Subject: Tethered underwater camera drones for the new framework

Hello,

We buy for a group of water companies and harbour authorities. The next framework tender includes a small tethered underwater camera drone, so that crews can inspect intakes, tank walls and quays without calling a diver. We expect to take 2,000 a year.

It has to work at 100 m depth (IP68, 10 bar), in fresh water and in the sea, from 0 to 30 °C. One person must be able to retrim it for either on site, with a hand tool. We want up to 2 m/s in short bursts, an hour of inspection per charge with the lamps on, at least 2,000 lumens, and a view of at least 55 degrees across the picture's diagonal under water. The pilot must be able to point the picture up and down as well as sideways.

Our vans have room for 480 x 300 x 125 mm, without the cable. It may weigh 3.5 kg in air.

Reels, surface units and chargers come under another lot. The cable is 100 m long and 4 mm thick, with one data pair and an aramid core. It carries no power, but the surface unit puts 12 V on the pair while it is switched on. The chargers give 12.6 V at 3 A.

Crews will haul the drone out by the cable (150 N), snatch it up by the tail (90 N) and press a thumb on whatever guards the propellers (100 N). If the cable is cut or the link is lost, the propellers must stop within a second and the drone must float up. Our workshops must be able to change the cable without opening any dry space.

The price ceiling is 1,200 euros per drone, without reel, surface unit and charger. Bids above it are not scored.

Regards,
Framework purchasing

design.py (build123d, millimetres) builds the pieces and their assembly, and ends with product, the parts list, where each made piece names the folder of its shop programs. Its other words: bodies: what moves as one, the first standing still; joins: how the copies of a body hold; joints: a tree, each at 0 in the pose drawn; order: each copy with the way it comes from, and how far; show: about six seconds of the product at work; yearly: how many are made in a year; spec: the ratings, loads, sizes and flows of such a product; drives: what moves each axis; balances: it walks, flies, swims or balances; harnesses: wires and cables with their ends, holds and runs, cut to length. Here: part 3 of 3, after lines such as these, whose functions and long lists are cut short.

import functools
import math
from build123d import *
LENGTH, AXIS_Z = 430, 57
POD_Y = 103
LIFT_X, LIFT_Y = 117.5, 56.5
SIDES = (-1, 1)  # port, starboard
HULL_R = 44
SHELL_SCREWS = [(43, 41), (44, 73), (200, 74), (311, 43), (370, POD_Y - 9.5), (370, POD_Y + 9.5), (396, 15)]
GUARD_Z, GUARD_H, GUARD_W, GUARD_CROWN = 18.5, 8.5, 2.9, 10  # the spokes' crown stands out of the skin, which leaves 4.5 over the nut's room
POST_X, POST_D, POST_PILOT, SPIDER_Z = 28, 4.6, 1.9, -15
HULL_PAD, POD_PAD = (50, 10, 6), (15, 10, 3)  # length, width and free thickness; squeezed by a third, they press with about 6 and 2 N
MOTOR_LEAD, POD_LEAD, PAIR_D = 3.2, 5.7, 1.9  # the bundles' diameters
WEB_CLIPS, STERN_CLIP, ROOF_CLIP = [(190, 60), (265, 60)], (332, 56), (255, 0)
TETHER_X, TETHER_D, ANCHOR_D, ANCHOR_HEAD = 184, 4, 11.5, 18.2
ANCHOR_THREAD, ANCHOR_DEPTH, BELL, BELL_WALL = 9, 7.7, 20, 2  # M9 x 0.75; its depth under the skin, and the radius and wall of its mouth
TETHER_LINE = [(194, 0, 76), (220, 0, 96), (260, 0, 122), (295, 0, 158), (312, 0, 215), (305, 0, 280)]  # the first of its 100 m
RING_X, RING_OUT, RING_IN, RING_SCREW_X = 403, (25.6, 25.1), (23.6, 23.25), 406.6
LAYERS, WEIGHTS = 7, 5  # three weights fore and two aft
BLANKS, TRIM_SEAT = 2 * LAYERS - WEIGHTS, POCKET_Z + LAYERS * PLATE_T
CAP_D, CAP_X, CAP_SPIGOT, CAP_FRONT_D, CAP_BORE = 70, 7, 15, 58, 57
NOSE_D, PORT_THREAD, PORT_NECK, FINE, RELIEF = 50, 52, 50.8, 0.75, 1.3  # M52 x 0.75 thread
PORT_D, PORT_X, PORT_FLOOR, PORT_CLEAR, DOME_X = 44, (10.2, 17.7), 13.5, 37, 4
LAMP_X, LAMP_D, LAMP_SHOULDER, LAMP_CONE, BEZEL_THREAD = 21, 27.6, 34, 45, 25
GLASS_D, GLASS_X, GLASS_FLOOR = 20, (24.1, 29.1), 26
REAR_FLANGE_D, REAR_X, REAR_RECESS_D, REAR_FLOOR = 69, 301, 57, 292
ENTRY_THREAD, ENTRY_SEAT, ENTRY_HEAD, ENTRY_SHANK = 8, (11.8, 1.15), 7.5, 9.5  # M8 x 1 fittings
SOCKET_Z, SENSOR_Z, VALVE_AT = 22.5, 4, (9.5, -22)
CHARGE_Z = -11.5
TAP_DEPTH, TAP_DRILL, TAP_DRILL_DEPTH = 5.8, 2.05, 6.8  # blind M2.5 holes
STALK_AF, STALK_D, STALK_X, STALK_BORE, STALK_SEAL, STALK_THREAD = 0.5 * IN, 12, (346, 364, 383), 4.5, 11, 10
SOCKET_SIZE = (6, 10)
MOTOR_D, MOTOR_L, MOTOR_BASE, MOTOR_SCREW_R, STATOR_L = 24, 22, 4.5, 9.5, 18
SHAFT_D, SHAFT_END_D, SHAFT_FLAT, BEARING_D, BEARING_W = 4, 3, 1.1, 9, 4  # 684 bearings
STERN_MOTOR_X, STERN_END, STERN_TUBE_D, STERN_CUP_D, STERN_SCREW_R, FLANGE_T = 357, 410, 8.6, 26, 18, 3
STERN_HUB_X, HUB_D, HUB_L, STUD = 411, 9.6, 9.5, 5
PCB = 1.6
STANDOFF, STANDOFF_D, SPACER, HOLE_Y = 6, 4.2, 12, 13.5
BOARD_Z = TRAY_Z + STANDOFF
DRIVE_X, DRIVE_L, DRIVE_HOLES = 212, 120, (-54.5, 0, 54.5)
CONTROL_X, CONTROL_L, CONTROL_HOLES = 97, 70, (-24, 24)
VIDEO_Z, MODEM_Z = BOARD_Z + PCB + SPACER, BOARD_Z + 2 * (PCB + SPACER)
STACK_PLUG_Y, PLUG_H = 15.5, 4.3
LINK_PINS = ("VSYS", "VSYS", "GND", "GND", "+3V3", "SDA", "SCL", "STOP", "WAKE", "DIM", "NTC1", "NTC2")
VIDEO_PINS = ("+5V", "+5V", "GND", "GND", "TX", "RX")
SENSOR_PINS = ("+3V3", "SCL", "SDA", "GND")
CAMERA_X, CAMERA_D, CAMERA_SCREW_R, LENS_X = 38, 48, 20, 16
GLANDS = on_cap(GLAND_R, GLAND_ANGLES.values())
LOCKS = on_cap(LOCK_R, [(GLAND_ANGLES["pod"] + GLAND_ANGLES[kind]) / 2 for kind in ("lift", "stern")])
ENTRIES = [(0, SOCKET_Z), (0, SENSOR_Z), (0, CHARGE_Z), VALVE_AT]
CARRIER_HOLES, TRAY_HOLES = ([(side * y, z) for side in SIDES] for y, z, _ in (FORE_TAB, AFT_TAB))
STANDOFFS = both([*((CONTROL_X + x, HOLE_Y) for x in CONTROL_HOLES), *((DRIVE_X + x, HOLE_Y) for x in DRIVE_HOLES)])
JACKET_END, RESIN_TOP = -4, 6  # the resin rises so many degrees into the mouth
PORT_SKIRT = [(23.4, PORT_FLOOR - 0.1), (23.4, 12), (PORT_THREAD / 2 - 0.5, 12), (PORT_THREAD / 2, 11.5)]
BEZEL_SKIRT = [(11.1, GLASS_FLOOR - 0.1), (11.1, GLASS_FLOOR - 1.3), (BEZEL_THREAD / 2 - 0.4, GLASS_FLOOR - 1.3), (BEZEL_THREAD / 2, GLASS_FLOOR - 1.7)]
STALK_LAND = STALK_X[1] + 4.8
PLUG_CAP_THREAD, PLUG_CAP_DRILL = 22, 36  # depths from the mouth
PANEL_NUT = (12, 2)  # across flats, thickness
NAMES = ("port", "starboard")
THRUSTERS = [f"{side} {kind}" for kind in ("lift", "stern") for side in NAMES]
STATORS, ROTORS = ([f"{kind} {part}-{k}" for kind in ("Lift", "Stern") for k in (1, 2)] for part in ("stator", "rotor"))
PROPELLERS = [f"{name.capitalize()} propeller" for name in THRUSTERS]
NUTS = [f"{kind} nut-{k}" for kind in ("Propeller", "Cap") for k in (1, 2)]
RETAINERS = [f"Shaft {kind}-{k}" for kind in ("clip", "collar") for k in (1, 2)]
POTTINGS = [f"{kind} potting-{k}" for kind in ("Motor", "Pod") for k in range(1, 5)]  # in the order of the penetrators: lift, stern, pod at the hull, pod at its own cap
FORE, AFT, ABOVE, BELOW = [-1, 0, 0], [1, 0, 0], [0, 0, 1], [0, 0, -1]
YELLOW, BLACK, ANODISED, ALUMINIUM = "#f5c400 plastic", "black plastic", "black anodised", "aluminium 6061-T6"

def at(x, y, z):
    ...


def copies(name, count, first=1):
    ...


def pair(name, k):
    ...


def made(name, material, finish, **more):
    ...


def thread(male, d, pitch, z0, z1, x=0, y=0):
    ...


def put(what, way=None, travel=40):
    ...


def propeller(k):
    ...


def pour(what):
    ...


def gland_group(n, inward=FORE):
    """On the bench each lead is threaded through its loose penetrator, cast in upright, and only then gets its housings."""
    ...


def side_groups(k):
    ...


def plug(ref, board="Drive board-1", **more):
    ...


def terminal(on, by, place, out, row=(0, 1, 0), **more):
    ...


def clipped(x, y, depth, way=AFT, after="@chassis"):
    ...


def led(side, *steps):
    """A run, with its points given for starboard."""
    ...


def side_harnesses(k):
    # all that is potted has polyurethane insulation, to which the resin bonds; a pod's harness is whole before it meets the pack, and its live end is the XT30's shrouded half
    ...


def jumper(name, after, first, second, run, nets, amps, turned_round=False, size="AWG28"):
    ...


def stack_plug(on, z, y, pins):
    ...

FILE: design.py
def hull_harnesses():
    film_z, loop_x = VIDEO_Z + PCB + 1, CONTROL_X + CONTROL_L / 2 + 12
    line = ((1, "LINE_A", "white"), (2, "LINE_B", "blue"))
    return [
        jumper("Board link", "Control board-1", plug("J11", keyed="either way round is right"), plug("J1", "Control board-1"), ["a", 16, "b"], LINK_PINS, 0.3, turned_round=True),
        jumper("Video supply", "Video computer-1", plug("J2", "Control board-1"), stack_plug("Video computer-1", VIDEO_Z, STACK_PLUG_Y, 6),
               ["a", 26, at(loop_x, STACK_PLUG_Y, VIDEO_Z - 3), "b"], VIDEO_PINS, 0.5),
        jumper("Ethernet", "Tether modem-1", stack_plug("Video computer-1", VIDEO_Z, -STACK_PLUG_Y, 6), stack_plug("Tether modem-1", MODEM_Z, -STACK_PLUG_Y, 6),
               {"via": ["a", 26, at(loop_x, -STACK_PLUG_Y, MODEM_Z - 3), "b"], "cover": "twisted"}, ("+5V", "GND", "TD+", "TD-", "RD+", "RD-"), 0.3),
        jumper("Depth sensor", "Drive board-1", terminal("Depth sensor-1", "lead", (REAR_X - ENTRY_SHANK, 0, SENSOR_Z), FORE, pitch=0.9), plug("J10"), ["a", 53, at(262, 0, 6), "b"], SENSOR_PINS, 0.01),
        jumper("Charging", "Drive board-1", terminal("Charge socket-1", "lead", (STALK_X[2] - SOCKET_SIZE[1], 0, CHARGE_Z), FORE, pitch=1.4), plug("J9", fitted_in_place=True), ["a", 102, "b"],
               ("CHARGE", "GND"), 3, size="AWG22 PTFE"),
        {"name": "Camera", "after": "Camera-1", "runs": [["camera", 19, "video"]], "cables": [{"kind": "FFC 24-way 0.5 pitch", "from": "camera", "to": "video", "amps": 0.2}],
         "ends": {"camera": terminal("Camera-1", "FFC 24", (CAMERA_X + PCB + 4, 0, film_z), AFT), "video": terminal("Video computer-1", "FFC 24", (CONTROL_X - CONTROL_L / 2, 0, film_z), FORE)}},
        {"name": "Line", "after": "Tether modem-1",
         "ends": {"socket": terminal("Tether socket-1", "lead", (REAR_X - ENTRY_SHANK, 0, SOCKET_Z), FORE, pitch=1.1),
                  "control": plug("J3", "Control board-1", fitted_in_place=True), "modem": stack_plug("Tether modem-1", MODEM_Z, 0, 2)},
         "holds": {"board": {"by": "glue", "on": "Drive board-1", "at": at(DRIVE_X - 36, 0, BOARD_Z + PCB + 1), "along": FORE}},
         "runs": [{"via": led(1, "socket", 128, (215, 0, 12), "board", 55, (158, -14, -7), "control"), "cover": "twisted"},
                  {"via": led(1, "control", 50, (150, -10, 2), "modem"), "cover": "twisted"}],
         "wires": [[net, *ends, f"AWG26 {colour} PTFE", 0.1] for n, net, colour in line for ends in ((f"socket.{n}", f"control.{n}"), (f"control.{n + 2}", f"modem.{n}"))]},
        # The plug is moulded on once the cable is cast into the anchor. It passes shell, backing plate and nut, so the tether is changed without opening a tube
        {"name": "Tether", "after": "Anchor nut-1",
         "ends": {"reel": {"by": "open", "at": at(*TETHER_LINE[-1]), "out": [0.4, 0, -1]},
                  "anchor": {"by": "strip", "on": "Anchor potting-1", "at": at(TETHER_X, 0, HULL_R + JACKET_END), "along": BELOW},
                  "plug": terminal("Tether socket-1", "M5 2", (REAR_X + ENTRY_HEAD, 0, SOCKET_Z), AFT, fitted_in_place=True)},
         "holds": {"grip": {"by": "Anchor potting-1", "at": at(TETHER_X, 0, HULL_R - 1), "along": BELOW}, "roof": clipped(*ROOF_CLIP, PAIR_D / 2, after="Anchor nut-1")},
         "runs": [led(1, "reel", 299, *TETHER_LINE[-2::-1], "grip", 3, "anchor"),
                  {"via": led(1, "anchor", 77, (TETHER_X + 7, 0, 35), "roof", 135, (300, 0, 36), (322, -9, 28), (342, -11, 18), (346, -2, 18), "plug"), "cover": "twisted"}],
         "cables": [{"kind": "2x0.14 yellow PUR cable with PUR cores and aramid, jacket foamed for 10 bar, 12.5 g/m at most", "d": TETHER_D, "from": "reel", "to": "anchor",
                     "cores": [[net, str(n), str(n), colour, 0.1] for n, net, colour in line]}],
         "wires": [[net, f"anchor.{n}", f"plug.{n}", f"AWG26 {colour} PUR flex", 0.1] for n, net, colour in line]}]


ENTRY = {"finish": ANODISED, "material": "aluminium", "grams": 3, "threads": [thread(True, ENTRY_THREAD, 1, 0, -ENTRY_SHANK)]}
MOTORS = {kind: f"brushless outrunner motor 1812 for wet running, {shaft} shaft, 900 rpm/V, 11.1 V 70 W" for kind, shaft in (("Lift", "short"), ("Stern", "long"))}
LIFT_RPM, STERN_RPM = 7900, 7400  # at peak torque, the stern pair at 2 m/s

product = {
    "name": "Tethered underwater camera drone",
    "yearly": 2000,
    # It swims: 2.82 kg on 2.85 litres of cold fresh water, level within 2 degrees and 29 g light, with the centre of mass 2.5 under that of buoyancy; with ten weights in the sea, 31 g and 3.5.
    # The lift pair stands 63 ahead of the centre, so it pitches the vehicle, which dives and climbs along its length on the stern pair.
    # It is launched nose down, so that the air in the pods' crowns leaves by their tail vents
    "balances": True,
    "pieces": {
        **made("Upper shell", "ASA", YELLOW), **made("Lower shell", "ASA", YELLOW), **made("Tail plane", "ASA", YELLOW),
        **made("Trim cover", "ASA", YELLOW), **made("Trim weight", "stainless steel 316", "stainless steel"), **made("Trim blank", "ABS", BLACK),
        **made("Tether anchor", ALUMINIUM, ANODISED, threads=[thread(True, ANCHOR_THREAD, FINE, -ANCHOR_DEPTH, -2 * FINE)]),
        **made("Backing plate", "aluminium 5052-H32", ANODISED),
        **made("Middle tube", ALUMINIUM, "aluminium"), **made("Side tube", ALUMINIUM, "aluminium"),
        **made("Camera cap", ALUMINIUM, ANODISED, threads=[thread(False, PORT_THREAD, FINE, CAP_X, PORT_FLOOR - RELIEF)]),
        **made("Port ring", ALUMINIUM, ANODISED, threads=[thread(True, PORT_THREAD, FINE, CAP_X + RELIEF, PORT_SKIRT[1][1])]),
        **made("Lamp cap", ALUMINIUM, ANODISED, threads=[thread(False, BEZEL_THREAD, FINE, LAMP_X, GLASS_FLOOR - RELIEF)]),
        **made("Bezel", ALUMINIUM, "aluminium", threads=[thread(True, BEZEL_THREAD, FINE, LAMP_X, BEZEL_SKIRT[1][1])]),
        **made("Reflector", ALUMINIUM, "aluminium"),
        **made("Rear cap", ALUMINIUM, ANODISED, threads=[*(thread(False, ENTRY_THREAD, 1, REAR_X - ENTRY_SEAT[1], REAR_FLOOR, *place) for place in ENTRIES),
                                                         *(thread(False, 2.5, 0.45, REAR_FLOOR, REAR_FLOOR + TAP_DEPTH, *place) for place in TRAY_HOLES),
                                                         *(thread(False, 2.5, 0.45, REAR_X, REAR_X - TAP_DEPTH, *place) for place in LOCKS)]),
        **made("Motor cap", ALUMINIUM, ANODISED), **made("Penetrator", ALUMINIUM, ANODISED),
        **made("Charge stalk", ALUMINIUM, "aluminium", threads=[thread(True, ENTRY_THREAD, 1, REAR_X, REAR_X - ENTRY_SHANK), thread(True, STALK_THREAD, 1, STALK_LAND, STALK_X[2])]),
        **made("Socket cap", "acetal (POM)", BLACK, threads=[thread(False, STALK_THREAD, 1, STALK_LAND + 2, STALK_X[1] + PLUG_CAP_THREAD)]),
        **made("Tray", "aluminium 5052-H32", "aluminium"), **made("Sled", "PC-ABS V0", BLACK), **made("Camera carrier", "PC-ABS", BLACK),
        **made("Drive board", "FR4", "green plastic"), **made("Control board", "FR4", "green plastic"), **made("Lamp board", "FR4", "white plastic"),
        **made("Spider", "PA6-GF30", BLACK), **made("Stern tube", "PA6-GF30", BLACK), **made("Hub sleeve", "stainless steel 316", "stainless steel"),
        **{name: made(name, "PA6-GF30", BLACK)[name] for name in PROPELLERS},
        "Pack tape": {"bought": "double-sided acrylic foam tape 25 x 1", "material": "foam", "finish": "grey foam", "grams": 2},
        **{name: {"bought": f"self-adhesive open-cell polyether foam tape {size[1]} x {size[2]}", "material": "foam", "finish": "grey foam", "grams": grams}
           for name, size, grams in (("Hull pad", HULL_PAD, 0.3), ("Pod pad", POD_PAD, 0.1))},
        "Thermal pad": {"bought": "silicone thermal gap pad 3 W/mK, 14 x 36 x 5", "material": "silicone", "finish": "#7f9fc0 plastic", "grams": 5},
        "Wall pad": {"bought": "silicone thermal gap pad with slip film, 150 x 5 x 1.5", "material": "silicone", "finish": "#7f9fc0 plastic", "grams": 2},
        "Camera window": {"bought": "toughened glass dome window 44 x 7.5, corrected for water, edge bevelled", "material": "glass", "finish": "clear", "grams": 25},
        "Lamp window": {"bought": "toughened glass disc 20 x 5, edge bevelled", "material": "glass", "finish": "clear", "grams": 3.9},
        "Camera": {"bought": "camera module, 1/2.3 inch 12 MP, 4 mm M12 lens, 3.3 V 0.6 W", "finish": BLACK, "grams": 16},
        "Camera lens": {"bought": "glass front lens 10 mm", "material": "glass", "finish": "clear", "grams": 0.3},
        "Video computer": {"bought": "4K video encoder module with 64 GB, Ethernet and heat sink, 5 V 3 W", "finish": "#1d4f8c plastic", "grams": 26},
        "Tether modem": {"bought": "HomePlug AV two-wire modem module, 5 V 1.5 W", "finish": "#1f6b3a plastic", "grams": 16},
        "Battery pack": {"bought": "lithium polymer battery pack 3S 11.1 V 3050 mAh, with balancer, thermistor and protection that also cuts off charging outside 0 to 45 C",
                         "finish": "#2a62b8 plastic", "grams": 185},
        "Depth sensor": {"bought": "gel-filled pressure and temperature sensor, 30 bar, I2C, 3.3 V, in a bolt", **ENTRY},
        "Charge socket": {"bought": "sealed polarised 2-pole socket insert, 12.6 V 3 A", "finish": "white plastic", "grams": 1},
        "Tether socket": {"bought": "underwater bulkhead socket, 2-pole, screw-locked, 30 bar mated or open", **ENTRY},
        "Relief valve": {"bought": "relief valve and vacuum test port, opens outward at 0.3 bar, for 300 m", **ENTRY, "grams": 2, "threads": [thread(True, ENTRY_THREAD, 1, 0, -6.5)]},
        **{f"{kind} potting": {"bought": "two-part polyurethane potting resin for underwater cables", "material": "resin", "finish": BLACK, "grams": grams}
           for kind, grams in (("Motor", 0.9), ("Pod", 0.7), ("Anchor", 0.2))},
        **{f"{kind} stator": {"bought": motor, "finish": BLACK, "grams": 19, "threads": [thread(False, 2, 0.4, 0, MOTOR_BASE, 0, side * MOTOR_SCREW_R) for side in SIDES]}
           for kind, motor in MOTORS.items()},
        "Lift rotor": {"bought": MOTORS["Lift"], "material": "stainless steel 316", "finish": ANODISED, "grams": 17,
                       "threads": [thread(True, SHAFT_END_D, 0.5, MOTOR_L + HUB_L - 1.5, MOTOR_L + HUB_L + STUD)]},
        "Stern rotor": {"bought": MOTORS["Stern"], "material": "stainless steel 316", "finish": ANODISED, "grams": 22,
                        "threads": [thread(True, SHAFT_END_D, 0.5, STERN_MOTOR_X - STERN_HUB_X - HUB_L + 1.5, STERN_MOTOR_X - STERN_HUB_X - HUB_L - STUD)]},
        "Stern bush": {"bought": "polymer plain bush for running under water, 4 x 5.5 x 6", "material": "PPS", "finish": "dark grey plastic", "grams": 0.1},
        "Shaft collar": {"bought": "press-on shaft collar 4 x 5.6 x 3, A4", "material": "stainless steel 316", "finish": "stainless steel"},
        "Bearing outer ring": {"bought": "BEARING 684", "finish": "stainless steel"},
        "Bearing inner ring": {"bought": "BEARING 684", "finish": "stainless steel"},
        "Hull seal": {"bought": "ORING 60x2", "material": "rubber FKM", "finish": "#12c9a4 rubber"},
        "Pod seal": {"bought": "ORING 42x2", "material": "rubber FKM", "finish": "#12c9a4 rubber"},
        "Window seal": {"bought": "ORING 44x2", "material": "rubber FKM"},
        "Lamp seal": {"bought": "ORING 20x1.5", "material": "rubber FKM"},
        "Entry seal": {"bought": "ORING 8x1.5", "material": "rubber FKM"},
        "Penetrator seal": {"bought": "ORING 9x1.5", "material": "rubber FKM"},

        "Lock screw": {"bought": "washer-head screw M2.5 x 5, A4", "material": "stainless steel 316", "finish": "stainless steel", "threads": [thread(True, 2.5, 0.45, 0, -5)]},
        "Anchor nut": {"bought": "panel nut M9 x 0.75, anodised", "material": "aluminium", "finish": ANODISED, "threads": [thread(False, ANCHOR_THREAD, FINE, 0, PANEL_NUT[1])]},
        "Cap nut": {"bought": "domed lock nut M3 with nylon insert, A4", "material": "stainless steel 316", "finish": "blackened steel", "threads": [thread(False, SHAFT_END_D, 0.5, 0, STUD + 0.8)]},
        "Ring screw": {"bought": "countersunk screw for plastics 2.2 x 7, A4", "material": "stainless steel 316", "finish": "stainless steel", "threads": [thread(True, 2.2, -0.8, -1, -7)]},
        "Spacer": {"bought": "hexagon spacer, male and female, 12 long", "material": "brass", "finish": "brass", "threads": [thread(True, 2.5, 0.45, 0, -6), thread(False, 2.5, 0.45, SPACER, SPACER - 7)]},
        **{name: {"bought": size, "material": "stainless steel 316", "finish": "stainless steel"} for name, size in {
            "Shell screw": "TAPPING 2.6x10", "Spider screw": "TAPPING 2.2x10", "Camera screw": "TAPPING 2.2x10", "Motor screw": "ISO7045 M2x6", "Board screw": "ISO7045 M2.5x6",
            "Trim screw": "ISO7380 M3x20", "Flange screw": "ISO4762 M2.5x8", "Tray screw": "ISO4762 M2.5x6", "Propeller nut": "ISO10511 M3",
            "Shaft clip": "DIN6799 3.2", "Standoff": "STANDOFF M2.5x6", "Clinch nut": "CLINCH M2.5"}.items()},
        "Trim insert": {"bought": "INSERT M3x5"},
    },
    "bodies": {"hull": ["Upper shell-1"],
               **{f"{name} rotor": [ROTORS[k], *pair("Bearing inner ring", k + 1), RETAINERS[k], *propeller(k + 1), NUTS[k]] for k, name in enumerate(THRUSTERS)}},
    "joins": [
        *([f"{a}-{k}", f"{b}-{k}", how] for k in (1, 2)
          for a, b, how in (("Lamp board", "Lamp cap", "glue"), ("Pack tape", "Sled", "glue"), ("Battery pack", "Pack tape", "glue"))),
        *([resin, f"Penetrator-{n}", "glue"] for n, resin in enumerate(POTTINGS, 1)), ["Anchor potting-1", "Tether anchor-1", "glue"],
        *([pad, "Tray-1", "glue"] for pad in copies("Thermal pad", 2) + copies("Wall pad", 2)),
        ["Hull pad-1", "Middle tube-1", "glue"], *([pad, f"Side tube-{k}", "glue"] for k in (1, 2) for pad in copies("Pod pad", 4, 4 * k - 3)),
        *([f"{a}-{k}", f"{b}-{k}", "press"] for k in (1, 2) for a, b in (("Stern bush", "Stern tube"), ("Shaft collar", "Stern rotor"))),
        *([*propeller(k), "overmould"] for k in range(1, 5)),
        *([nut, "Tray-1", "press"] for nut in copies("Standoff", len(STANDOFFS)) + copies("Clinch nut", 2)),  # self-clinching: the sheet flows into their grooves
        *([f"Bearing outer ring-{2 * k - 1}", STATORS[k - 1], "press"] for k in range(1, 5)),
        *([f"Bearing inner ring-{2 * k}", ROTORS[k - 1], "press"] for k in range(1, 5)),
        *([nut, "Lower shell-1", "press"] for nut in copies("Trim insert", 2)),  # knurled and melted in
        # thread-locker on what shakes or is turned against by hand
        *([screw, STATORS[k - 1], "glue"] for k in range(1, 5) for screw in pair("Motor screw", k)),
        *([screw, f"Motor cap-{k}", "glue"] for k in (1, 2) for screw in pair("Flange screw", k)),
        *([screw, "Rear cap-1", "glue"] for screw in ["Charge stalk-1", *copies("Tray screw", 2)]),
        *([f"Bezel-{k}", f"Lamp cap-{k}", "glue"] for k in (1, 2)), ["Port ring-1", "Camera cap-1", "glue"],
        ["Anchor nut-1", "Tether anchor-1", "glue"],
        # adhesive
        ["Charge socket-1", "Charge stalk-1", "glue"],
        ["Camera lens-1", "Camera-1", "glue"]],  # the front lens comes as part of the camera
    "joints": [{"name": name, "type": "hinge", "on": "hull", "moves": f"{name} rotor", "axis": ABOVE if k < 2 else AFT,
                "at": at(LIFT_X, SIDES[k] * LIFT_Y, SPIDER_Z + STATOR_L / 2) if k < 2 else at(STERN_MOTOR_X - STATOR_L / 2, SIDES[k - 2] * POD_Y, 0)} for k, name in enumerate(THRUSTERS)],
    # 10.6 mN m an ampere: 3.5 A without end and 6.3 A peak. At rest these give about 6.5 and 12 N from a stern propeller, and 4 and 7 N past a lift duct's spider
    "drives": [{"joint": name, "by": [STATORS[k], ROTORS[k]], "rated": 0.035, "peak": 0.065, "speed": 6 * (LIFT_RPM if k < 2 else STERN_RPM)} for k, name in enumerate(THRUSTERS)],
    # VBAT: 11.1 V from two 3050 mAh packs, each through its protection, a pod harness, a 12 A fuse and an ideal diode, so that neither pack can feed the other.
    # The drivers' surge control keeps braking energy off the rail, and a suppressor clamps it
    # Charging: 12.6 V, 3 A from the mains charger through the tail socket, a 4 A fuse and a second ideal diode for each pack: 1 C at most, ending at 4.19 V a cell
    # VSYS: VBAT through a 1.5 A fuse and the board link to the control board, which makes +5V (2 A: video computer, camera, modem) and +3V3 (0.6 A: controller and sensors)
    # Each motor: an MCF8316A on the drive board, 3.5 A and 6.3 A peak, sensorless, by its own three leads. Each lamp: a 2 A fuse and an AL8860, 1.4 A, by the pod harness
    # Each pack's own protection refuses a charge outside 0 to 45 C, also while the vehicle is off. Its second thermistor reaches the controller by one wire of the pod harness and the pack's minus
    # On and off: the radio unit's switch puts 12 V on the tether's pair, and an optocoupler on the control board starts +5V. Without it the controller is dead and all drivers sleep
    # Depth sensor, gyro and compass: I2C. There is no stop button on board: STOP shuts all four bridges when the pilot disarms or the data link is lost.
    # The packs themselves pull the drivers' DRVOFF high, so the bridges also shut when a cut tether leaves the controller dead
    "harnesses": [*side_harnesses(1), *side_harnesses(2), *hull_harnesses()],
    "order": [
        *side_groups(1), *side_groups(2), *(gland_group(n + 1) for n in range(len(GLANDS))),
        {"group": "tether", "steps": [put("Tether anchor-1"), pour("Anchor potting-1")]},
        {"group": "camera port", "steps": [put("Camera cap-1"), put("Hull seal-2", AFT), put("Hull seal-1", AFT), *(put(f"{piece}-1", FORE) for piece in ("Window seal", "Camera window", "Port ring"))]},
        {"group": "tray", "steps": [put("Tray-1"), put(copies("Standoff", len(STANDOFFS)), BELOW), put(copies("Clinch nut", 2), AFT, 8), put(copies("Wall pad", 2), BELOW),
                                    put(copies("Thermal pad", 2), ABOVE)]},
        {"group": "electronics", "steps": [
            put("Rear cap-1"), put("Hull seal-4", FORE), put("Hull seal-3", FORE), put(copies("Entry seal", len(ENTRIES)), AFT), put("Depth sensor-1", AFT),
            put(["Tether socket-1", "Relief valve-1"], AFT), put("Charge stalk-1", AFT), put("Charge socket-1", AFT),
            put(f"Entry seal-{len(ENTRIES) + 3}", AFT), put("@tray", FORE), put(copies("Tray screw", 2), FORE, 250), put(["Drive board-1", "Control board-1"], ABOVE),
            put(copies("Board screw", 6, 5), ABOVE), put(copies("Spacer", 4), ABOVE), put("Video computer-1", ABOVE), put(copies("Spacer", 4, 5), ABOVE), put("Tether modem-1", ABOVE),
            put(copies("Board screw", 4), ABOVE), put("Camera carrier-1", FORE), put(copies("Board screw", 2, 11), FORE), put("Camera-1", FORE), put("Camera lens-1", FORE),
            put(copies("Camera screw", 3), FORE)]},
        # Plugs go through the rear cap's holes and onto the open boards, and the penetrators follow them. No cap is glued: the shells' lip and ribs lock them.
        # The closed tubes must each hold 0.5 bar of vacuum at their valves, and the chassis 12 bar in a tank
        {"group": "chassis", "steps": [
            put(["@electronics", "@port pod", "@starboard pod", "@port lift unit", "@starboard lift unit"]), *(put(f"@gland {n}", AFT) for n in (1, 2, 5, 6, 3, 4)),
            put(copies("Lock screw", len(LOCKS)), AFT, 90), put("Middle tube-1", FORE, 300), put("@camera port", FORE, 50), put("Hull pad-1", BELOW)]},
        {"group": "belly", "steps": [put("Lower shell-1"), put(copies("Trim insert", 2), BELOW)]},
        put("Upper shell-1"), put("@tether", ABOVE), put("Backing plate-1", BELOW, 60), put("Anchor nut-1", BELOW, 60), put("@chassis", BELOW, 80), put(copies("Spider screw", 4), BELOW),
        put("@belly", BELOW, 60), put(copies("Shell screw", 2 * len(SHELL_SCREWS)), BELOW, 60),
        *(put(f"@{name} stern propeller", AFT) for name in NAMES), put(NUTS[2:], AFT), put("Tail plane-1", AFT),
        put(["Ring screw-1", "Ring screw-3"], ABOVE), put(["Ring screw-2", "Ring screw-4"], BELOW), put("Socket cap-1", AFT, 80),
        *(put(plate, BELOW) for plate in copies("Trim blank", BLANKS) + copies("Trim weight", WEIGHTS)),
        put("Trim cover-1", BELOW), put(copies("Trim screw", 2), BELOW)],
    "show": [{"light": True, "seconds": 0.6},
             *({"move": dict(zip(THRUSTERS, turns)), "seconds": 1.4, "steady": True}
               for turns in ((720, -720, 0, 0), (900, -900, 1080, -1080), (900, -900, 1800, -360), (0, 0, 2520, -1080)))],
    # in round figures; IP68 here means 100 m of water, 10 bar from outside on the three tubes, with the fairing flooded
    "spec": {"size": [LENGTH, 263, None], "grams": 3000, "volts": 11.1, "ip": 68,
             "loads": [{"on": "Tether anchor-1", "newtons": 150, "way": ABOVE, "at": at(TETHER_X, 0, HULL_R)},  # hauled out by the tether
                       {"on": "Upper shell-1", "newtons": 100, "way": BELOW, "at": at(LIFT_X, LIFT_Y, GUARD_Z + GUARD_H)},  # a thumb on a guard
                       {"on": "Tail plane-1", "newtons": 90, "way": AFT, "at": at(RING_X, POD_Y / 2, 0)}]},  # snatched up by the tail, with three times its weight
}
